We need a measuring current transformer for low-voltage switchboards, 1600/5 A. Panel builders want one that stands on the mounting plate and takes whatever conductor the board has: up to three 100 x 10 mm bars side by side, stacks of 80 x 50, 70 x 60, 60 x 70 or 50 x 80, or an 85 mm round cable. The conductor's centre is 73 mm above the plate in their frames. Keep it within 155 mm wide, 50 deep and 175 high when closed, and under 1.2 kg. It has to take our existing push-in feet, whose tongues are 13 x 1.5 mm. We'd sell about 20,000 a year, and I'd like it to cost us no more than 16 euros to make.

Electrically: class 0.5 at 15 VA, 50/60 Hz, IEC 61869-2, 720 V with a 3 kV test for a minute. It carries 20% over rated current for good in a 40 °C board, and 96 kA for one second. Keep at least 8 mm clearance and 14 mm creepage from the busbar to the terminals. Plastics must be V-0.

The fitter connects meter wires up to 4 mm² or M4 fork lugs from the front, tightening to 1.2 N m. He must be able to short the output before he takes the meter off, and to earth one side. The terminals need closing off so the utility can seal them with wire. They should open without tools, stay open while he works, and leave no loose bits to lose. Once closed, a finger shouldn't reach live metal from the front or the rear.

**Design reasoning**

**What the numbers ask for**

1. *Turns.* The conductor is a one-turn primary, so the secondary has 1600 / 5 = 320 turns.
2. *Voltage.* 15 VA at 5 A is 0.6 ohm. With about 0.29 ohm of warm winding, the core must supply 5 x 0.89 = 4.5 V.
3. *Fault.* 96 kA is 60 times rated current, so 300 A flows in the winding for a second. At the usual limit of 180 A/mm² for copper, that needs 1.67 mm².
4. *Terminals.* 1.2 N m on an M4 screw gives about 1.2 / (0.2 x 0.004) = 1500 N. Plastic must not carry that, because it creeps and the contact loosens.

**A ring round a stepped window**

5. The window is the union of all the conductor shapes, each with 1.8 mm of play. It measures 101.8 x 31.8 mm at its widest step and 86.8 mm across the cable arcs. These sizes hold at the seam, the narrowest place.
6. The core is an unbroken ring. A rectangular core stacked from strips would hug the window, but it has joints. Only 0.05 mm of total air gap at 0.56 T takes 16 ampere-turns rms, 1% of 1600, which is outside class 0.5. Stamped rings have no joints, but a 127 mm square blank would be about 90% scrap. Strip wound on a mandrel avoids both.
7. The corners of the 100 x 30 step set the bore. With a 1.8 mm tunnel wall they reach 55.0 mm from the centre at the seam, and the finished coil's bore radius is 55.9 mm. Draft leaves about 0.75 mm at the tightest place.
8. The core is 119 mm inside, 127 outside and 30 wide. Allowing for varnish and gaps, that is about 113 mm² of steel: 4.5 / (4.44 x 50 x 320 x 113e-6) = 0.56 T. I estimate 5 ampere-turns of magnetising, or 0.3% error.
9. The winding is three 0.85 mm enamelled wires in hand, 1.70 mm². That gives 2.9 A/mm² at 5 A and 176 in the fault. Three 0.80 mm wires would reach 199. A single wire of equal area is stiffer, and its two layers would take about 0.3 mm more of the scarce gap at the bore.
10. Polyester tape, 0.4 mm under the copper and 0.3 over it, completes the coil: 111.8 inside, 134.2 outside, 37.2 wide.

**Terminals above the ring's shoulders**

11. Terminals beside the coil would make the case about 163 mm wide (134.2, two outer walls, and two 10.6 mm wells with a wall each), over the 155 allowed. They go on top, 40 mm either side of centre, where the coil lies 13 mm lower than at its crown. The screw tips use that room.
12. Each terminal is a 1.2 mm brass bar with two M4 screws. One clamp takes the meter wire; the spare takes the shorting link and, on one side, the earth wire too.
13. Threads in the bar would have under two pitches. A 4 mm steel nut plate below it gives 5.7 and closes the clamping force in metal. Grooves in the case take the driver's torque.
14. Bar and nut plate sit at mid-depth. I estimate that a test finger goes about 8 mm into a mouth 8.2 mm high, and with mouths flush with the case the clamps would lie only 7.75 mm deep. Collars carry the mouths 2 mm further out on both faces. The clamps are then 9.75 mm deep, and the ends of bar and nut plate 9.5.
15. Five turns lift the screw 3.5 mm. The spring washer relaxes by 0.9, so the plate opens 2.6 under its vee and 3.1 under its flats, enough for 4 mm² wire.

**Covers that stay on and stay put**

16. Loose lids get lost, so each cover is hinged. Its pivots stand on slit arms and snap into sockets in the case, where the arms stay bent 0.15 mm a side. That friction is meant to hold the cover at any angle up to 113 degrees, where its heel meets a sill.
17. Side beads click 0.25 mm under nibs on case walls thinned to 1.3 mm. A scoop admits a fingernail. Seal wire passes through windows in the cover and square holes in the case.

**One half-case, used twice**

18. Front and rear shells are the same moulding, turned round. Pegs, tongue and weld ridge on the right half of each meet bores, rebate and flat on the left half of the other. One mould instead of two serves the cost aim.
19. The halves are ultrasonically welded along the outer wall, the terminal bays and the window. Screws would leave the tunnel seam unsealed between busbar and coil.
20. I leave the coil in air. Potting would fill almost 300 cm³: about 110 cm² of room between tunnel, terminal bays and outer wall, 41 mm deep, less 154 cm³ of coil. At 1.1 g/cm³ that adds over 0.3 kg to a 1.0 kg product and breaks the mass limit, besides costing resin and curing time.
21. Instead, six foam pads, squeezed from 3 to 1.9 mm along their middle and less toward their edges, where the coil is rounded, centre the coil in depth, and two polyurethane dabs bond its bore to the rear tunnel.
22. The depth adds up as 37.2 of coil, two gaps of 1.9 and two faces of 2: 45 mm. The collars make it 49 over the wire mouths.

**How it is made at 20,000 a year**

- Shells and covers: injection moulded in PC V0, which welds well. The shell draws along the window, so the pockets open that way, most of them with 0.5 degree of draft. Cover pivots and beads need side slides.
- Core: wound strip, spot-welded, edges rounded to 1 mm for the wire, annealed, varnished.
- Wraps and winding: toroidal taping machine and shuttle winder, which need the open bore.
- Terminal bars: progressive die, then nickel plate. Nut plates: blanked, drilled, tapped, zinc-plated.
- Pads and label: die-cut from sheet.
- Bought: M4 x 10 screws with captive spring washer and 10 mm square clamp plate. The well stops the plate turning.

**Building it from the coil outward**

1. Tape, wind and tape the core; sleeve the tails.
2. Screw each bar to its nut plate and solder the tails to the bars, away from the plastic.
3. Stick three pads in each shell.
4. Lay the coil over the rear tunnel while the bars slide into their grooves.
5. Centre the coil with shims, press it to mid-depth, dispense the dabs and let them set.
6. Close and weld the front shell, then snap in the covers.
7. Test polarity, ratio and insulation; apply the label.

**Against the brief**

- Conductors and 73 mm centre height: met, with 1.8 mm total play at the seam.
- Size: met, 140 x 49 x 155 mm closed. An open cover needs about 20 mm of headroom.
- Mass: met, about 1.0 kg.
- Feet: slots 14 x 2 mm with crush ribs fit the tongues; grip to be tested.
- Class 0.5 at 15 VA: estimated 0.3% error at rated current; to be tested, also at low current.
- 120% continuous: loss is 6² x 0.29 = 10.4 W; temperature to be tested.
- 96 kA for a second: 176 A/mm² is inside the limit by only 2%; to be tested.
- Clearance and creepage: met, about 28 mm from window edge to wire mouth.
- 3 kV: to be tested; it relies on a sound tunnel weld.
- V-0: the moulded case and covers use a V-0 grade; its rating has to be confirmed down to 0.7 mm, the thickness of the tongue in the seam. I have no rating for the foam, dabs, tape and label; to be tested.
- Wires, lugs and earthing: met, two clamps a side. The 10.6 mm wells clear an M4 fork lug, about 8 mm wide; where the rear is out of reach, the earth wire can share the front clamp, across the screw from the meter wire. Shorting: missed where the fitter can't reach behind the case, as the spare clamps are wired through the rear mouths; on the earthed side the link shares the spare clamp with the earth wire. An opened secondary can build up a deadly voltage, so a captive shorting link between the terminal bars, closed from above with the covers open, has to be worked out; it will add parts and cost. Holding 1.2 N m in the plastic grooves is to be tested.
- Sealing: met. No loose parts: met in normal use, as the covers stay hinged; a cover forced past its stop pops out, and a screw backed out over nine turns comes free. Opening force, estimated at 8 N, and holding friction are to be tested; the force depends on a 0.25 mm bite.
- Finger safety: to be tested, front and rear, with a clamp unwired and the finger also tilted. The nearest live metal lies 7.5 + 2 = 9.5 mm deep, about 1.5 mm beyond the finger's estimated reach.
- Cost: not costed; parts and labour have to be priced against the 16 euros before release. The shared shell mould, low-scrap core and unpotted coil serve it.
- Trade-off: a welded case can't be repaired, so a failed unit is replaced whole with the busbar withdrawn.

The model that follows doesn't have the shorting link yet. That holds up its release, as the link keeps the fitter from a shock.

design.py (build123d, millimetres) builds the pieces and their assembly, and ends with product, the parts list, where each made piece names the folder of its shop programs. Its other words: bodies: what moves as one, the first standing still; joins: how the copies of a body hold; joints: a tree, each at 0 in the pose drawn; holds_by: the pair that keeps a setting, or hand, or load; stops: copies that meet at the end of a range; couples: gears, screws, belts and cables; order: each copy with the way it comes from, and how far; show: about six seconds of the product at work; comes_out: pulls right out; in_place: wound, tied or threaded where it sits; yearly: how many are made in a year; spec: the ratings, loads, sizes and flows of such a product; tools: tool points with their payload; harnesses: wires and cables with their ends, holds and runs, cut to length.

FILE: design.py
"""Base-mounted window current transformer, 1600/5 A, 15 VA, 720 V."""
from math import cos, radians, sin, tan

from build123d import *


# Shell: x across, y up, z from the seam to the face. Two like shells make the case.
WIDTH, HEIGHT, HALF_DEPTH = 140, 155, 22.5
HEAD_W, KNEE_Y, NECK_Y = 104, 109.5, 127
HEAD_R, CORNER_R, EDGE_R, INNER_R, ROOM_R = 3, 1.8, 1, 0.8, 1.3
WALL, FACE_WALL, DRAFT, POCKET_DRAFT = 1.8, 2, 1, 0.5
FLOOR = HALF_DEPTH - FACE_WALL
# CT window for bar 100x10, up to three of them; further steps for other stacks and a cable
WINDOW_Y, WINDOW_PLAY, WINDOW_R, CABLE_D = 73, 1.8, 0.4, 85
BAR_STACKS = [(100, 30), (80, 50), (70, 60), (60, 70), (50, 80)]
DIMPLE_R, DIMPLE_DEEP, DIMPLE_Z = 2.5, 0.15, 8
BAND_W, BAND_DEEP, BAND_RISE = 2.8, 0.3, 54.2  # shallow bands round the case, above and below the window
FRAME_X, FRAME_KNEE = 59.3, 22.2  # and an eight-sided one between them
MARK_D, MARK_DEEP = 8.2, 1.2  # recesses for the markings, left blank
TERMINAL_X = 40
MARKS = [(-TERMINAL_X, 136.2), (TERMINAL_X, 136.2), (0, 13.2), (55.5, 33.3)]
FOOT_X, FOOT_Y, FOOT_W, FOOT_H = 61, 2.8, 14, 2  # slots for push-in feet
FOOT_DEEP, GRIP_R, GRIP_L = 10, 0.6, 8  # two crush ribs in each grip a foot's tongue of 13 x 1.5
RAIL_W = 3  # level strips under the drafted base
MOUTH_Y, MOUTH_W, MOUTH_H, MOUTH_R, MOUTH_DEEP = 145.5, 14.4, 8.2, 2.6, 6.5  # wire entries
COLLAR_W, COLLAR_H = 0.9, 2  # round each wire entry, to keep live metal out of a finger's reach
SEAL_X, SEAL_Y, SEAL_W = 31.4, 151, 2.7  # square holes for the seal wire
STOW_X, STOW_Y, STOW_D, STOW_SPAN, STOW_NOTCH = 7.5, 146.8, 7.4, 10.2, 2.4  # notched sockets for accessories
STOW_DEEP, STOW_WALL = 12, 1.3
SPOT_D, SPOT_DEEP = 10.8, 0.3
FLUTE_X, FLUTE_Y, FLUTE_D = 50.3, 141.2, 5.5  # webbed grooves in the head's ends
CHEEK_Z, RAMP_X, RAMP_ANGLE = 19.6, 22.9, 30  # bay of a cover
LEDGE_X, LEDGE_Y = 25.8, 149
SCOOP_X, SCOOP_WALL = 20.8, 1.3  # lets a fingernail under the cover's edge
SHROUD_X, SHROUD_Y, SHROUD_T, SHROUD_KNEE = 48.6, 152.2, 1.6, 149.6  # wall between screws and hinge
PIT_W, PIT_Y = 5.2, 135  # room for the screw tips
FIT, PLAY = 0.1, 0.2
RIDGE_IN, RIDGE_W, RIDGE_H, RIDGE_ANGLE = 0.35, 0.5, 0.4, 60  # energy director, drawn before it melts
TONGUE_IN, TONGUE_H, TONGUE_TOP = 1.1, 1.2, 124
PEGS, PEG_D, PEG_H, PEG_LEAD, BOSS_D = [(56, 14), (44.8, 128)], 3, 5, 0.6, 5.4
LABEL_W, LABEL_L, LABEL_T, LABEL_R, LAND_DEEP = 19, 28, 0.2, 2, 0.15

# Cover: origin on its pivot, lying shut, free edge toward -x
PIVOT_X, PIVOT_Y, PIVOT_D, PIVOT_END = 49.3, 150.5, 2.6, 21
PIVOT_SNAP, PIVOT_PRELOAD = 0.65, 0.15  # the slit arms give as the pivots snap in, and stay bent as a friction brake
COVER_L, COVER_W, COVER_T, EAR_R, COVER_R, OPEN = 27, 38.4, 2.4, 1.8, 0.4, 113
TIP_T = 1  # a land on the free edge, so that it fills
COVER_TOP, HEEL = HEIGHT - PIVOT_Y, HEAD_W / 2 - PIVOT_X
SLIT_Y, SLIT_W, SLIT_L = 15.3, 2, 9.6
EYE_Y, EYE_W, EYE_L, EYE_BACK = 15, 3.5, 2.7, 6.2
NAIL_W, NAIL_T = 13, 1.6
EJECTOR_X, EJECTOR_SPACING, EJECTOR_D, EJECTOR_DEEP = -12, (13, 20), 4, 0.1
BEAD_X, BEAD_L, BEAD_R, BEAD_OUT, BEAD_Z = -16.3, 3.6, 0.5, 0.4, 2.65  # snap beads on its side edges
# Each bead clicks under a nib on a thinned, springy stretch of the cheek; about 8 N at the free edge open the cover
CHEEK_T, NIB_X, NIB_Y, NIB_L, NIB_R, NIB_BITE, NIB_ANGLE = 1.3, 34.2, 153.9, 2, 1, 0.25, 25
SILL_Y = PIVOT_Y - HEEL * tan(radians(OPEN / 2)) - 0.03  # stops the heel of the open cover

# Terminals: on each bar two M4 screws (ISO 7045 head) with captive spring washer and clamp plate, in one nut plate
BAR_Y, BAR_W, BAR_L, BAR_T, BAR_HOLE = 142.3, 12.5, 30, 1.2, 4.5
SCREW_SPACING, THREAD, PITCH, SCREW_HEAD_D, SCREW_HEAD_H = 19.5, 4, 0.7, 8, 3.1
SCREW_L, SHANK_D, SHANK_L = 10, 3.45, 3.3  # washer and plate ride on the plain shank above the thread
NUT_W, NUT_L, NUT_T, NUT_R = 8, 30, 4, 2
SEAT_PLAY = 0.3  # round bar and nut plate
TAG_L, TAG_W, TAG_HOLE, TAG_HOLE_X, STAMP_R = 7.5, 5.4, 2.2, 11, 0.6  # the hole takes a tail's three wires
PLATE_W, PLATE_T, PLATE_HOLE, VEE_W, VEE_H = 10, 1, 3.6, 3, 0.5
WASHER_D, WASHER_T = 7, 0.9
PLATE_Y = BAR_Y + BAR_T + VEE_H

# Coil
CORE_ID, CORE_OD, CORE_W, CORE_R = 119, 127, 30, 1  # edges rounded for the wire
TURNS, STRANDS, WIRE_D, AMPS, HZ = 320, 3, 0.85, 5, 50  # three wires in hand, 176 A/mm2 at 60 times rated current
CORE_TAPE, COPPER, OUTER_TAPE = 0.4, 2.9, 0.3  # three layers of wire, 0.92 over the enamel
BUILD = CORE_TAPE + COPPER + OUTER_TAPE
COIL_R = (CORE_ID + CORE_OD) / 4
LEAD_ANGLE, LEAD_GAP = 4, 5  # start and finish leave the wrap at the top
LEAD_L, LEAD_BOW = 30, (14, 148)  # each in a slack bow
PAD_W, PAD_L, PAD_T, PAD_ANGLES = 8, 24, 3, (90, 210, 330)  # each faces a pad of the other shell
DAB_W, DAB_H, DAB_ANGLE, DABS = 24, 14, 45, 2  # adhesive between the coil's bore and the rear shell

SIDES = (-1, 1)
ON_BASE = (Align.CENTER, Align.CENTER, Align.MIN)


def tapered(sketch, start, end, angle=POCKET_DRAFT, blend=0):
    """The prism of a sketch, true to size at z = start, narrowing toward z = end, and blended there."""
    with BuildPart() as prism:
        extrude(sketch.moved(Pos(Z=start)), amount=end - start, dir=(0, 0, 1))
        walls = prism.faces().filter_by(Plane.XY, reverse=True)
        draft(walls, Plane.XY.offset(start), angle if end > start else -angle)
        if blend:
            fillet(prism.faces().sort_by(Axis.Z)[-1 if end > start else 0].edges(), blend)
    return prism.part


def outline(inset=0):
    """The case seen from the front; with an inset, a line within its wall."""
    half = [(WIDTH / 2, 0), (WIDTH / 2, KNEE_Y), (HEAD_W / 2, NECK_Y), (HEAD_W / 2, HEIGHT)]
    with BuildSketch() as case:
        Polygon(*half, *[(-x, y) for x, y in reversed(half)], align=None)
        if inset:
            offset(amount=-inset, kind=Kind.INTERSECTION)
        fillet(case.vertices().sort_by(Axis.Y)[:-2], max(CORNER_R - inset, ROOM_R))
        fillet(case.vertices().group_by(Axis.Y)[-1], max(HEAD_R - inset, CORNER_R))
    return case.sketch


def window(grow=0):
    over = WINDOW_PLAY + 2 * grow
    with BuildSketch() as steps:
        with Locations((0, WINDOW_Y)):
            for w, h in BAR_STACKS:
                RectangleRounded(w + over, h + over, WINDOW_R + grow)
            Circle((CABLE_D + over) / 2)
    return steps.sketch


def pockets(grow=0):
    """All that is sunk into a shell from its face; grown by a wall, what stands inside it."""
    over = 2 * grow
    with BuildSketch() as stow:
        thin = min(grow, STOW_WALL)
        Circle(STOW_D / 2 + thin)
        Rectangle(STOW_SPAN + 2 * thin, STOW_NOTCH + 2 * thin)
        Rectangle(STOW_NOTCH + 2 * thin, STOW_SPAN / 2 + thin, align=(Align.CENTER, Align.MIN))
    with BuildSketch() as mouth:
        RectangleRounded(MOUTH_W + over, MOUTH_H + over, MOUTH_R + grow)
    with BuildSketch() as flute:
        SlotCenterToCenter(2 * FLUTE_D, FLUTE_D + over)
    with BuildSketch() as foot:
        Rectangle(FOOT_W + over, FOOT_H + over)
    with BuildSketch() as mark:
        Circle(MARK_D / 2 + grow)
    with BuildPart() as sunk:
        add(tapered(window(grow), 0, HALF_DEPTH, -POCKET_DRAFT))
        for shape, x, y, deep, blend in [(stow, STOW_X, STOW_Y, STOW_DEEP, 0),
                                         (mouth, TERMINAL_X, MOUTH_Y, MOUTH_DEEP, 0),
                                         (flute, FLUTE_X + FLUTE_D, FLUTE_Y, HALF_DEPTH - WALL, INNER_R),
                                         (foot, FOOT_X, FOOT_Y, FOOT_DEEP, 0)]:
            pocket = tapered(shape.sketch, HALF_DEPTH, HALF_DEPTH - deep - grow, blend=0 if grow else blend)
            with Locations((-x, y), (x, y)):
                add(pocket)
        pocket = tapered(mark.sketch, HALF_DEPTH, HALF_DEPTH - MARK_DEEP - grow)
        with Locations(*MARKS):
            add(pocket)
    return sunk.part


def shell_outside():
    """A shell before it is hollowed."""
    with BuildPart() as bands:
        with BuildSketch(Location((0, WINDOW_Y))):
            for inset, mode in [(0, Mode.ADD), (BAND_W, Mode.SUBTRACT)]:
                x, knee = FRAME_X - inset, FRAME_KNEE - inset * tan(radians(22.5))
                Polygon((x, -knee), (x, knee), (0, knee + x), (-x, knee), (-x, -knee), (0, -knee - x), align=None, mode=mode)
            Rectangle(WIDTH, 2 * BAND_RISE, mode=Mode.INTERSECT)
            with Locations((0, BAND_RISE), (0, -BAND_RISE)):
                Rectangle(2 * WIDTH, BAND_W)
        extrude(amount=HALF_DEPTH)
        add(tapered(outline(BAND_DEEP), 0, HALF_DEPTH - BAND_DEEP, DRAFT, EDGE_R - BAND_DEEP), mode=Mode.SUBTRACT)
    with BuildPart() as shell:
        add(tapered(outline(), 0, HALF_DEPTH, DRAFT, EDGE_R))
        add(pockets(), mode=Mode.SUBTRACT)
        fillet(shell.faces().sort_by(Axis.Z)[-1].inner_wires().sort_by(SortBy.LENGTH)[-1].edges(), WINDOW_R)
        add(bands.part, mode=Mode.SUBTRACT)
        with Locations(*[(s * FOOT_X, 0) for s in SIDES]):
            Box(RAIL_W, EDGE_R, FLOOR, align=(Align.CENTER, Align.MIN, Align.MIN))
            with Locations((0, FOOT_Y + FOOT_H / 2, HALF_DEPTH - FOOT_DEEP)), GridLocations(FOOT_W / 2, 0, 2, 1):
                Cone(GRIP_R, PLAY, GRIP_L, align=ON_BASE)
        with Locations(*[(s * STOW_X, STOW_Y, HALF_DEPTH - SPOT_DEEP) for s in SIDES]):
            Cylinder(SPOT_D / 2, SPOT_DEEP, align=ON_BASE, mode=Mode.SUBTRACT)
        with BuildSketch(mode=Mode.PRIVATE) as seal:
            Rectangle(SEAL_W, SEAL_W)
        hole = tapered(seal.sketch, HALF_DEPTH, CHEEK_Z)
        with Locations(*[(s * SEAL_X, SEAL_Y) for s in SIDES]):
            add(hole, mode=Mode.SUBTRACT)
        with BuildSketch(mode=Mode.PRIVATE) as ring:
            RectangleRounded(MOUTH_W + 2 * COLLAR_W, MOUTH_H + 2 * COLLAR_W, MOUTH_R + COLLAR_W)
            RectangleRounded(MOUTH_W, MOUTH_H, MOUTH_R, mode=Mode.SUBTRACT)
        collar = tapered(ring.sketch, HALF_DEPTH, HALF_DEPTH + COLLAR_H)
        with Locations(*[(s * TERMINAL_X, MOUTH_Y) for s in SIDES]):
            add(collar)
        with Locations(Location((0, HEIGHT, 0), (POCKET_DRAFT, 0, 0))):  # land for the label
            Box(LABEL_W + 1, 2 * LAND_DEEP, 2 * HALF_DEPTH, mode=Mode.SUBTRACT)
        side = (BAR_STACKS[0][0] + WINDOW_PLAY) / 2 + DIMPLE_Z * tan(radians(POCKET_DRAFT))
        with Locations((0, WINDOW_Y, DIMPLE_Z)), PolarLocations(side + DIMPLE_DEEP - DIMPLE_R, 2):  # dished, so that they strip
            Sphere(DIMPLE_R, rotation=(0, 0, 180), mode=Mode.SUBTRACT)
    return shell.part


def make_shell():
    slope, well, pit = tan(radians(RAMP_ANGLE)), PLATE_W / 2 + SEAT_PLAY, PIT_W / 2
    shroud, ramp_foot = TERMINAL_X + well + SHROUD_T, HEIGHT - (LEDGE_X - RAMP_X) * slope
    with BuildSketch() as bay:  # ramp, ledge, terminal well, shroud and sill
        Polygon((RAMP_X - 1, HEIGHT + slope), (LEDGE_X, ramp_foot), (LEDGE_X, LEDGE_Y),
                (TERMINAL_X - well, LEDGE_Y), (TERMINAL_X - well, BAR_Y), (TERMINAL_X - pit, BAR_Y), (TERMINAL_X - pit, PIT_Y),
                (TERMINAL_X + pit, PIT_Y), (TERMINAL_X + pit, BAR_Y), (TERMINAL_X + well, BAR_Y), (TERMINAL_X + well, SHROUD_Y),
                (shroud, SHROUD_Y), (shroud, SHROUD_KNEE), (SHROUD_X, SHROUD_KNEE + shroud - SHROUD_X), (SHROUD_X, SILL_Y),
                (WIDTH / 2, SILL_Y), (WIDTH / 2, HEIGHT + slope), align=None)
    with BuildSketch() as seat:  # grooves for bar and nut plate
        with Locations((TERMINAL_X, BAR_Y)):
            Rectangle(BAR_W + SEAT_PLAY, BAR_T + SEAT_PLAY, align=(Align.CENTER, Align.MIN))
            Rectangle(NUT_W + 2 * SEAT_PLAY, NUT_T + SEAT_PLAY, align=(Align.CENTER, Align.MAX))
    lead_in = offset(seat.sketch, SEAT_PLAY, kind=Kind.INTERSECTION)
    with BuildSketch() as scoop:
        Polygon((SCOOP_X - 1, HEIGHT + slope), (LEDGE_X + 1, HEIGHT - (LEDGE_X + 1 - SCOOP_X) * slope), (LEDGE_X + 1, HEIGHT + slope), align=None)
    with BuildSketch() as thinning:
        with Locations((LEDGE_X + PLAY, LEDGE_Y + PLAY)):
            Rectangle(TERMINAL_X + well - LEDGE_X - 2 * PLAY, HEIGHT - LEDGE_Y, align=Align.MIN)
    with BuildPart() as hollow:
        add(tapered(bay.sketch, 0, CHEEK_Z))
        add(tapered(seat.sketch, HALF_DEPTH - MOUTH_DEEP, 0, -POCKET_DRAFT))
        add(tapered(lead_in, 0, 2 * SEAT_PLAY, RAMP_ANGLE))
        add(tapered(scoop.sketch, 0, NAIL_W / 2))
        add(tapered(thinning.sketch, CHEEK_Z, HALF_DEPTH - CHEEK_T, blend=COVER_R))
        with BuildSketch(Plane.YZ.offset(NIB_X)) as nib:  # nib over the cover's bead
            apex = COVER_W / 2 + BEAD_OUT - NIB_BITE + NIB_R - NIB_R / cos(radians(NIB_ANGLE))
            low, root = 2 * NIB_Y - HEIGHT, apex + (HEIGHT - NIB_Y) * tan(radians(NIB_ANGLE))
            Polygon((low, root), (NIB_Y, apex), (HEIGHT, root), (HEIGHT, HALF_DEPTH), (low, HALF_DEPTH), align=None)
            fillet(nib.vertices().sort_by(Axis.Y)[0], NIB_R)
        extrude(amount=NIB_L / 2, both=True, mode=Mode.SUBTRACT)
        with Locations((TERMINAL_X - BAR_W / 2, BAR_Y + (BAR_T + SEAT_PLAY) / 2)):  # notch for the bar's tag
            Box(TAG_L, BAR_T + SEAT_PLAY, TAG_W + 2 * SEAT_PLAY)
        with Locations((PIVOT_X, PIVOT_Y, CHEEK_Z)):  # socket for the cover's pivot
            Cylinder((PIVOT_D + PLAY) / 2, PIVOT_END - PIVOT_PRELOAD - CHEEK_Z, align=ON_BASE)
        with BuildSketch(Plane.YZ.offset(PIVOT_X)):  # and the ramp that leads down to it
            Polygon((PIVOT_Y, CHEEK_Z), (HEIGHT, CHEEK_Z), (HEIGHT, PIVOT_END + PLAY), (PIVOT_Y + EAR_R, PIVOT_END - PIVOT_SNAP),
                    (PIVOT_Y, PIVOT_END - PIVOT_SNAP), align=None)
        extrude(amount=(PIVOT_D + PLAY) / 2, both=True)

    def round_bay(grow):
        """The bay as it cuts the seam, grown all round."""
        with BuildSketch() as grown:
            for shape, amount in [(bay, grow), (seat, grow), (scoop, min(grow, SCOOP_WALL))]:
                add(offset(shape.sketch, amount, kind=Kind.INTERSECTION, mode=Mode.PRIVATE))
        return grown.sketch

    with BuildSketch() as bay_wall:
        add(round_bay(WALL))
        with Locations((TERMINAL_X + BAR_W / 2, BAR_Y)):  # ties the seat to the flute's wall
            Rectangle(2 * WALL, 2 * NUT_T)
    with BuildPart() as room:
        add(tapered(outline(WALL), 0, FLOOR, DRAFT, INNER_R))
        add(pockets(WALL), mode=Mode.SUBTRACT)
        walls = tapered(bay_wall.sketch, 0, FLOOR, -POCKET_DRAFT)
        add([walls, walls.mirror(Plane.YZ)], mode=Mode.SUBTRACT)
    with BuildSketch() as ridge:  # along the whole seam: outer wall, bays and window
        for inset, mode in [(RIDGE_IN, Mode.ADD), (RIDGE_IN + RIDGE_W, Mode.SUBTRACT)]:
            add(outline(inset) - window(inset) - round_bay(inset), mode=mode)
        Rectangle(WIDTH, HEIGHT, align=Align.MIN, mode=Mode.INTERSECT)
    post = tapered(Circle(PEG_D / 2), -PEG_H, FLOOR, -POCKET_DRAFT)
    with BuildPart() as peg:
        add(post)
        chamfer(peg.edges().sort_by(Axis.Z)[0], PEG_LEAD)
    boss = tapered(Circle(BOSS_D / 2), 0, FLOOR, -POCKET_DRAFT)
    bore = tapered(Circle(PEG_D / 2 + FIT), 0, CHEEK_Z)
    with BuildPart() as shell:
        add(shell_outside())
        add(room.part, mode=Mode.SUBTRACT)
        # ridge, pegs and tongue on the right meet the other shell's flat, bosses and rebate on its left
        add([tapered(run, 0, -RIDGE_H, RIDGE_ANGLE / 2) for run in ridge.sketch.faces()])
        add([hollow.part, hollow.part.mirror(Plane.YZ)], mode=Mode.SUBTRACT)
        with Locations(*PEGS):
            add(peg.part)
        with Locations(*[(-x, y) for x, y in PEGS]):
            add(boss)
            add(bore, mode=Mode.SUBTRACT)
        for s, play, mode in [(1, 0, Mode.ADD), (-1, FIT, Mode.SUBTRACT)]:
            with BuildSketch():
                add(outline(TONGUE_IN - play) - window(TONGUE_IN - play))
                add(outline(WALL + play) - window(WALL + play), mode=Mode.SUBTRACT)
                with Locations((s * (WIDTH / 2 + FIT - play), 0)):
                    Rectangle(WIDTH, 2 * (TONGUE_TOP + play), mode=Mode.INTERSECT)
                with Locations((s * WIDTH / 2, WINDOW_Y - BAND_RISE)):  # none behind the band
                    Rectangle(WIDTH, 2 * (BAND_W - play), mode=Mode.SUBTRACT)
            extrude(amount=-s * (TONGUE_H + 2 * play), mode=mode)
    return shell.part


def make_cover():
    tip, under, half = HEEL - COVER_L, COVER_TOP - COVER_T, COVER_W / 2
    bevel = (COVER_T - TIP_T) / tan(radians(RAMP_ANGLE))
    with BuildSketch() as plan:
        with Locations((HEEL - COVER_L / 2, 0)):
            RectangleRounded(COVER_L, COVER_W, COVER_R)
        with Locations(*[(HEEL, s * SLIT_Y) for s in SIDES]):
            SlotOverall(2 * SLIT_L, SLIT_W, mode=Mode.SUBTRACT)
        with Locations(*[(tip + EYE_BACK, s * EYE_Y) for s in SIDES]):
            RectangleRounded(EYE_L, EYE_W, COVER_R, mode=Mode.SUBTRACT)
    with BuildPart() as cover:
        with BuildSketch(Plane.XZ):  # ears under the slit arms
            Circle(EAR_R)
            Polygon((EAR_R, 0), (HEEL, under), (-EAR_R - FIT, under), (-EAR_R, 0), align=None)
        extrude(amount=CHEEK_Z, both=True)
        Box(COVER_L, 2 * SLIT_Y, COVER_L, mode=Mode.SUBTRACT)
        with BuildSketch(Plane.XZ):  # plate with a bevelled free edge
            Polygon((HEEL, under), (HEEL, COVER_TOP), (tip, COVER_TOP), (tip, COVER_TOP - TIP_T), (tip + bevel, under), align=None)
        extrude(amount=CHEEK_Z, both=True)
        add(tapered(plan.sketch, COVER_TOP, -COVER_TOP), mode=Mode.INTERSECT)
        with BuildSketch(Plane.XZ):  # notch for a fingernail, out to the free edge
            Polygon((tip, under), (tip + bevel, under), (tip + bevel, COVER_TOP - NAIL_T), (tip, COVER_TOP - TIP_T), align=None)
        extrude(amount=NAIL_W / 2, both=True, mode=Mode.SUBTRACT)
        with Locations((EJECTOR_X, 0, under)), GridLocations(*EJECTOR_SPACING, 2, 2):  # seats of the ejector pins
            Cylinder(EJECTOR_D / 2, 2 * EJECTOR_DEEP, mode=Mode.SUBTRACT)
        for s in SIDES:
            with Locations(Location((0, s * (half - PLAY), 0), (-s * 90, 0, 0))):
                Cylinder(PIVOT_D / 2, PIVOT_END - half + PLAY, align=ON_BASE)
                Cylinder(EAR_R - FIT, CHEEK_Z - FIT - half + PLAY, align=ON_BASE)  # its shoulder
            with Locations(Location((BEAD_X, s * (half + BEAD_OUT - BEAD_R), BEAD_Z), (0, 90, 0))):
                Cylinder(BEAD_R, BEAD_L)
        ends = cover.edges().sort_by(Axis.Y)
        chamfer([ends[0], ends[-1]], PLAY)
    return cover.part


def make_terminal_bar():
    with BuildPart() as bar:
        with BuildSketch() as flat:
            Rectangle(BAR_W, BAR_L)
            with Locations((-BAR_W / 2, 0)):  # solder tag, in the seam
                Rectangle(TAG_L, TAG_W, align=(Align.MAX, Align.CENTER))
            fillet(flat.vertices(), STAMP_R)
        extrude(amount=BAR_T)
        with Locations((-TAG_HOLE_X, 0)):
            Hole(TAG_HOLE / 2)
        with Locations(*[(0, s * SCREW_SPACING / 2) for s in SIDES]):
            Hole(BAR_HOLE / 2)
    return bar.part


def make_nut_plate():
    with BuildPart() as nut:
        with BuildSketch():
            RectangleRounded(NUT_W, NUT_L, NUT_R)
        extrude(amount=NUT_T)
        with Locations(*[(0, s * SCREW_SPACING / 2) for s in SIDES]):  # tapped M4
            Hole(THREAD / 2)
    return nut.part


def make_clamp_plate():
    line = [(-PLATE_W / 2, 0), (-VEE_W / 2, 0), (0, -VEE_H), (VEE_W / 2, 0), (PLATE_W / 2, 0)]  # the vee parts two wires
    with BuildPart() as plate:
        with BuildSketch(Plane.XZ):
            Polygon(*line, *[(x, z + PLATE_T) for x, z in reversed(line)], align=None)
        extrude(amount=PLATE_W / 2, both=True)
        fillet(plate.edges().filter_by(Axis.Z), STAMP_R)
        Hole(PLATE_HOLE / 2)
    return plate.part


def make_spring_washer():
    with BuildPart() as washer:
        Cylinder(WASHER_D / 2, WASHER_T, align=ON_BASE)
        Hole(PLATE_HOLE / 2)
        with Locations(Location((WASHER_D / 2, 0, WASHER_T / 2), (30, 0, 0))):  # the slanting split
            Box(WASHER_D / 2, PLAY, 4 * WASHER_T, mode=Mode.SUBTRACT)
    return washer.part


def make_screw():
    with BuildPart() as screw:
        Cylinder(SCREW_HEAD_D / 2, SCREW_HEAD_H, align=ON_BASE)
        fillet(screw.edges().sort_by(Axis.Z)[-1], SCREW_HEAD_H / 2)
        with Locations((0, 0, -SCREW_L)):
            Cylinder(SHANK_D / 2, SCREW_L, align=ON_BASE)
            Cylinder(THREAD / 2, SCREW_L - SHANK_L, align=ON_BASE)
        chamfer(screw.edges().sort_by(Axis.Z)[0], PITCH / 2)
        for plane in (Plane.XZ, Plane.YZ):  # cross recess
            with BuildSketch(plane):
                Polygon((-THREAD / 2, SCREW_HEAD_H), (0, SCREW_HEAD_H - THREAD / 2), (THREAD / 2, SCREW_HEAD_H), align=None)
            extrude(amount=THREAD / 8, both=True, mode=Mode.SUBTRACT)
    return screw.part


def make_core():
    with BuildPart() as core:
        Cylinder(CORE_OD / 2, CORE_W)
        Hole(CORE_ID / 2)
        fillet(core.edges().filter_by(GeomType.CIRCLE), CORE_R)
    return core.part


def layer(under, thickness, gap, angles=(0,)):
    """A layer wound round the core, over what lies under it, with gaps in its rim near the top."""
    with BuildPart() as ring:
        for grow, mode in [(under + thickness, Mode.ADD), (under, Mode.SUBTRACT)]:
            with BuildSketch(Plane.XZ) as section:
                with Locations((COIL_R, 0)):
                    Rectangle((CORE_OD - CORE_ID) / 2 + 2 * grow, CORE_W + 2 * grow)
                fillet(section.vertices(), CORE_R + grow)
            revolve(axis=Axis.Z, mode=mode)
        for angle in angles:
            with PolarLocations(CORE_OD / 2 + under + thickness, 1, 90 + angle):
                Box(3 * thickness, *gap, mode=Mode.SUBTRACT)
    return ring.part


def make_core_wrap():
    return layer(0, CORE_TAPE, (PLAY, CORE_W / 2))  # the tape's ends overlap; drawn with a hairline between them


def make_winding():
    return layer(CORE_TAPE, COPPER, (2 * WIRE_D, LEAD_GAP), [LEAD_ANGLE])  # the start comes up between two turns


def make_outer_wrap():
    return layer(CORE_TAPE + COPPER, OUTER_TAPE, (LEAD_GAP, LEAD_GAP), (-LEAD_ANGLE, LEAD_ANGLE))  # parts round each tail


def make_pad():
    with BuildPart() as pad:
        with BuildSketch():
            RectangleRounded(PAD_W, PAD_L, LABEL_R)
        extrude(amount=PAD_T)
    return pad.part


def make_dab():  # a stiff paste that fills whatever gap the coil leaves; drawn with flat sides
    with BuildPart() as dab:
        with BuildSketch(Plane.XY.offset(FLOOR)):
            with PolarLocations(COIL_R / 2, 1, DAB_ANGLE):
                Rectangle(COIL_R, DAB_W)
            Circle(CORE_ID / 2 - BUILD, mode=Mode.INTERSECT)
        extrude(amount=-DAB_H)
        with Locations((0, -WINDOW_Y)):
            add(tapered(window(WALL), 0, HALF_DEPTH, -POCKET_DRAFT), mode=Mode.SUBTRACT)
    return dab.part


def make_label():  # follows the slight ridge of the seam; drawn flat
    with BuildPart() as label:
        with BuildSketch():
            RectangleRounded(LABEL_W, LABEL_L, LABEL_R)
        extrude(amount=LABEL_T)
    return label.part


CLAMPS = [(sx * TERMINAL_X, sy * SCREW_SPACING / 2) for sx in SIDES for sy in SIDES]
LEFT, RIGHT = Rot(Z=180), Rot(Z=0)
HALVES = Rot(X=90), LEFT * Rot(X=90)

if __name__ == "__main__":
    shell, cover, bar, pad, dab = make_shell(), make_cover(), make_terminal_bar(), make_pad(), make_dab()
    nut, plate, washer, screw = make_nut_plate(), make_clamp_plate(), make_spring_washer(), make_screw()
    front, rear = HALVES
    coil = front * Pos(0, WINDOW_Y)
    pads = [half * Pos(0, WINDOW_Y) * Rot(Z=a) * Pos(COIL_R, 0, FLOOR - PAD_T) for half in HALVES for a in PAD_ANGLES]
    assembly = Compound(children=[
        front * shell,  # Shell-1
        rear * shell,  # Shell-2
        coil * make_core(),  # Core-1
        coil * make_core_wrap(),  # Core wrap-1
        coil * make_winding(),  # Winding-1
        coil * make_outer_wrap(),  # Outer wrap-1
        *[place * pad for place in pads],  # Pad
        *[rear * Pos(0, WINDOW_Y) * Rot(Z=n * 360 / DABS) * dab for n in range(DABS)],  # Dab
        *[Pos(0, 0, BAR_Y + BAR_T / 2) * Rot(Y=a) * Pos(TERMINAL_X, 0, -BAR_T / 2) * bar for a in (180, 0)],  # Terminal bar
        *[Pos(s * TERMINAL_X, 0, BAR_Y - NUT_T) * nut for s in SIDES],  # Nut plate
        *[Pos(x, y, PLATE_Y) * plate for x, y in CLAMPS],  # Clamp plate
        *[Pos(x, y, PLATE_Y + PLATE_T) * washer for x, y in CLAMPS],  # Spring washer
        *[Pos(x, y, PLATE_Y + PLATE_T + WASHER_T) * screw for x, y in CLAMPS],  # Terminal screw
        *[end * Pos(PIVOT_X, 0, PIVOT_Y) * Rot(Y=OPEN) * cover for end in (LEFT, RIGHT)],  # Cover
        Pos(0, 0, HEIGHT - LAND_DEEP) * make_label(),  # Label-1
    ])


def lead(n, s):
    """A tail of the winding, its three wires in one glass sleeve, soldered into the tag of terminal n."""
    r, a = CORE_OD / 2 + CORE_TAPE + COPPER, radians(LEAD_ANGLE)
    return {"name": f"Lead S{n}", "after": f"@terminal {n}",
            "ends": {"coil": {"on": "Winding-1", "by": "lead", "at": [s * r * sin(a), 0, WINDOW_Y + r * cos(a)], "out": [s, 0, 1]},
                     "tag": {"on": f"Terminal bar-{n}", "by": "solder", "at": [s * (TERMINAL_X - TAG_HOLE_X), 0, BAR_Y + BAR_T], "out": [-s, 0, 0.5]}},
            "runs": [{"via": ["coil", LEAD_L, [s * LEAD_BOW[0], 0, LEAD_BOW[1]], "tag"], "cover": "sleeve"}],
            "wires": [[f"S{n}", "coil.1", "tag.1", "1.7 mm2 enamelled brown", AMPS]]}


ENDS = list(enumerate(SIDES, 1))
NUMBERED = list(enumerate(CLAMPS, 1))
GRIP = WASHER_T + PLATE_T + VEE_H
SCREW_OUT = SCREW_L - GRIP - BAR_T  # the screw leaves its nut
SLACKEN = 5 * 360
CLAMP_SCREW = {"bought": "terminal screw M4x10, cross recess pan head, with captive spring washer and hardened square clamp washer 10 x 10 x 1",
               "material": "zinc steel", "finish": "yellow zinc"}
FRONT_PADS, REAR_PADS = ["Pad-1", "Pad-2", "Pad-3"], ["Pad-4", "Pad-5", "Pad-6"]
DAB_COPIES = [f"Dab-{n + 1}" for n in range(DABS)]
UP, FRONT = [0, 0, 1], [0, -1, 0]

product = {
    "name": "Base-mounted window current transformer 1600/5 A",
    "yearly": 20000,
    "pieces": {
        "Shell": {"folder": "shell", "material": "PC V0", "finish": "#231f25 plastic"},
        "Cover": {"folder": "cover", "material": "PC V0", "finish": "#1f7d57 plastic"},
        "Core": {"folder": "core", "material": "grain-oriented electrical steel", "finish": "steel"},
        "Core wrap": {"folder": "core_wrap", "material": "insulation winding", "finish": "white plastic"},
        "Winding": {"folder": "winding", "material": "copper winding", "finish": "copper"},
        "Outer wrap": {"folder": "outer_wrap", "material": "insulation winding", "finish": "yellow plastic"},
        "Pad": {"folder": "pad", "material": "foam", "finish": "dark grey foam"},
        "Dab": {"folder": "dab", "material": "cast polyurethane", "finish": "beige plastic"},
        "Terminal bar": {"folder": "terminal_bar", "material": "brass C260", "finish": "nickel"},
        "Nut plate": {"folder": "nut_plate", "material": "mild steel S235", "finish": "black zinc steel"},
        "Label": {"folder": "label", "material": "polyester film", "finish": "light grey plastic"},
        "Terminal screw": {**CLAMP_SCREW, "grams": 1.7,
                           "threads": [{"male": True, "d": THREAD, "pitch": PITCH, "from": [0, 0, -SHANK_L], "to": [0, 0, -SCREW_L]}]},
        "Spring washer": {**CLAMP_SCREW, "grams": 0.2},
        "Clamp plate": {**CLAMP_SCREW, "grams": 0.7},
    },
    "bodies": {
        "case": ["Shell-1", "Shell-2"],
        **{f"cover {n}": [f"Cover-{n}"] for n, _ in ENDS},
        **{f"screw {n}": [f"Terminal screw-{n}"] for n, _ in NUMBERED},
        **{f"plate {n}": [f"Clamp plate-{n}", f"Spring washer-{n}"] for n, _ in NUMBERED},
    },
    "joins": [
        ["Shell-1", "Shell-2", "weld"],  # ultrasonic, all round the case, its head and the window
        *[[pad, f"Shell-{n}", "glue"] for n, pads in enumerate((FRONT_PADS, REAR_PADS), 1) for pad in pads],  # self-adhesive
        *[[dab, other, "glue"] for dab in DAB_COPIES for other in ("Shell-2", "Outer wrap-1")],
        *[[f"Cover-{n}", f"Shell-{k}", "snap"] for n, _ in ENDS for k in (1, 2)],  # pivots into their sockets, beads under their nibs
        *[["Label-1", f"Shell-{n}", "glue"] for n in (1, 2)],
    ],
    "joints": [
        *[{"name": f"cover {n}", "type": "hinge", "on": "case", "moves": f"cover {n}", "at": [s * PIVOT_X, 0, PIVOT_Y], "axis": [0, s, 0],
           "range": [-OPEN, 0], "holds_by": [f"Cover-{n}", "Shell-1"]} for n, s in ENDS],  # snaps shut; elsewhere the pivots' friction holds it
        *[{"name": f"screw {n}", "type": "screw", "on": "case", "moves": f"screw {n}", "at": [x, y, BAR_Y], "axis": UP,
           "pitch": PITCH, "range": [0, round(360 * SCREW_OUT / PITCH)], "comes_out": True} for n, (x, y) in NUMBERED],
        *[{"name": f"plate {n}", "type": "slide", "on": "case", "moves": f"plate {n}", "at": [x, y, PLATE_Y], "axis": UP,
           "range": [0, SCREW_OUT], "comes_out": True} for n, (x, y) in NUMBERED],  # with its screw
    ],
    # the end of the screw's thread lifts the plate; really 0.9 later, once the spring washer has relaxed
    "couples": [{"follows": f"plate {n}", "drive": f"screw {n}", "ratio": PITCH / 360, "between": [f"Clamp plate-{n}", f"Terminal screw-{n}"]}
                for n, _ in NUMBERED],
    "stops": [
        *[{"joint": f"cover {n}", "at": at, "between": [f"Cover-{n}", "Shell-1"]} for n, _ in ENDS for at in (-OPEN, 0)],
        *[{"joint": f"plate {n}", "at": 0, "between": [f"Clamp plate-{n}", f"Terminal bar-{(n + 1) // 2}"]} for n, _ in NUMBERED],
    ],
    "harnesses": [lead(n, s) for n, s in ENDS],
    "order": [
        *[{"group": f"terminal {n}", "steps": [
            {"put": [f"Nut plate-{n}"]},
            {"put": [f"Terminal bar-{n}"], "from": UP, "travel": 15},
            *[{"put": [f"Terminal screw-{k}", f"Spring washer-{k}", f"Clamp plate-{k}"], "from": UP, "travel": 15} for k in (2 * n - 1, 2 * n)]]}
          for n, _ in ENDS],
        {"group": "coil", "steps": [  # the tails are soldered in a jig, away from the shells
            {"put": ["Core-1"]},
            *[{"put": [f"{name}-1"], "in_place": "wound"} for name in ("Core wrap", "Winding", "Outer wrap")],
            *[{"put": [f"@terminal {n}"], "from": UP, "travel": 25} for n, _ in ENDS]]},
        {"group": "front", "steps": [{"put": ["Shell-1"]}, {"put": FRONT_PADS, "from": [0, 1, 0], "travel": 30}]},
        {"put": ["Shell-2"]},
        *[{"put": copies, "from": FRONT, "travel": 50} for copies in (REAR_PADS, ["@coil"])],
        {"put": DAB_COPIES, "in_place": "poured"},  # until they have set, shims centre the coil and a jig presses it into the rear pads, to mid-depth
        {"put": ["@front"], "from": FRONT, "travel": 50},
        {"put": ["Cover-1", "Cover-2"], "from": UP, "travel": 15},  # snapped into the welded case
        {"put": ["Label-1"], "from": UP, "travel": 25},
    ],
    "show": [
        {"move": {"screw 1": SLACKEN, "screw 3": SLACKEN}, "seconds": 1.5},
        {"move": {"screw 1": 0, "screw 3": 0}, "seconds": 1.5},
        {"move": {"cover 1": -OPEN, "cover 2": -OPEN}, "seconds": 1.5},
        {"move": {"cover 1": 0, "cover 2": 0}, "seconds": 1.5},
    ],
    "spec": {"mates": [["Shell-1", "CT window 100", [0, -HALF_DEPTH, WINDOW_Y], FRONT]],
             "swap": {"pull": FRONT, "grip": "Shell-1", "live": False, "tools": True},
             "size": [WIDTH, 2 * (HALF_DEPTH + COLLAR_H), None], "grams": 1000,
             "volts": 720, "amps": TURNS * AMPS, "hz": HZ, "ka": 96, "watts_lost": 7.3, "cooling": "AN",
             "ip": 20},  # with the covers shut, clamps wired or not; to be tested
}
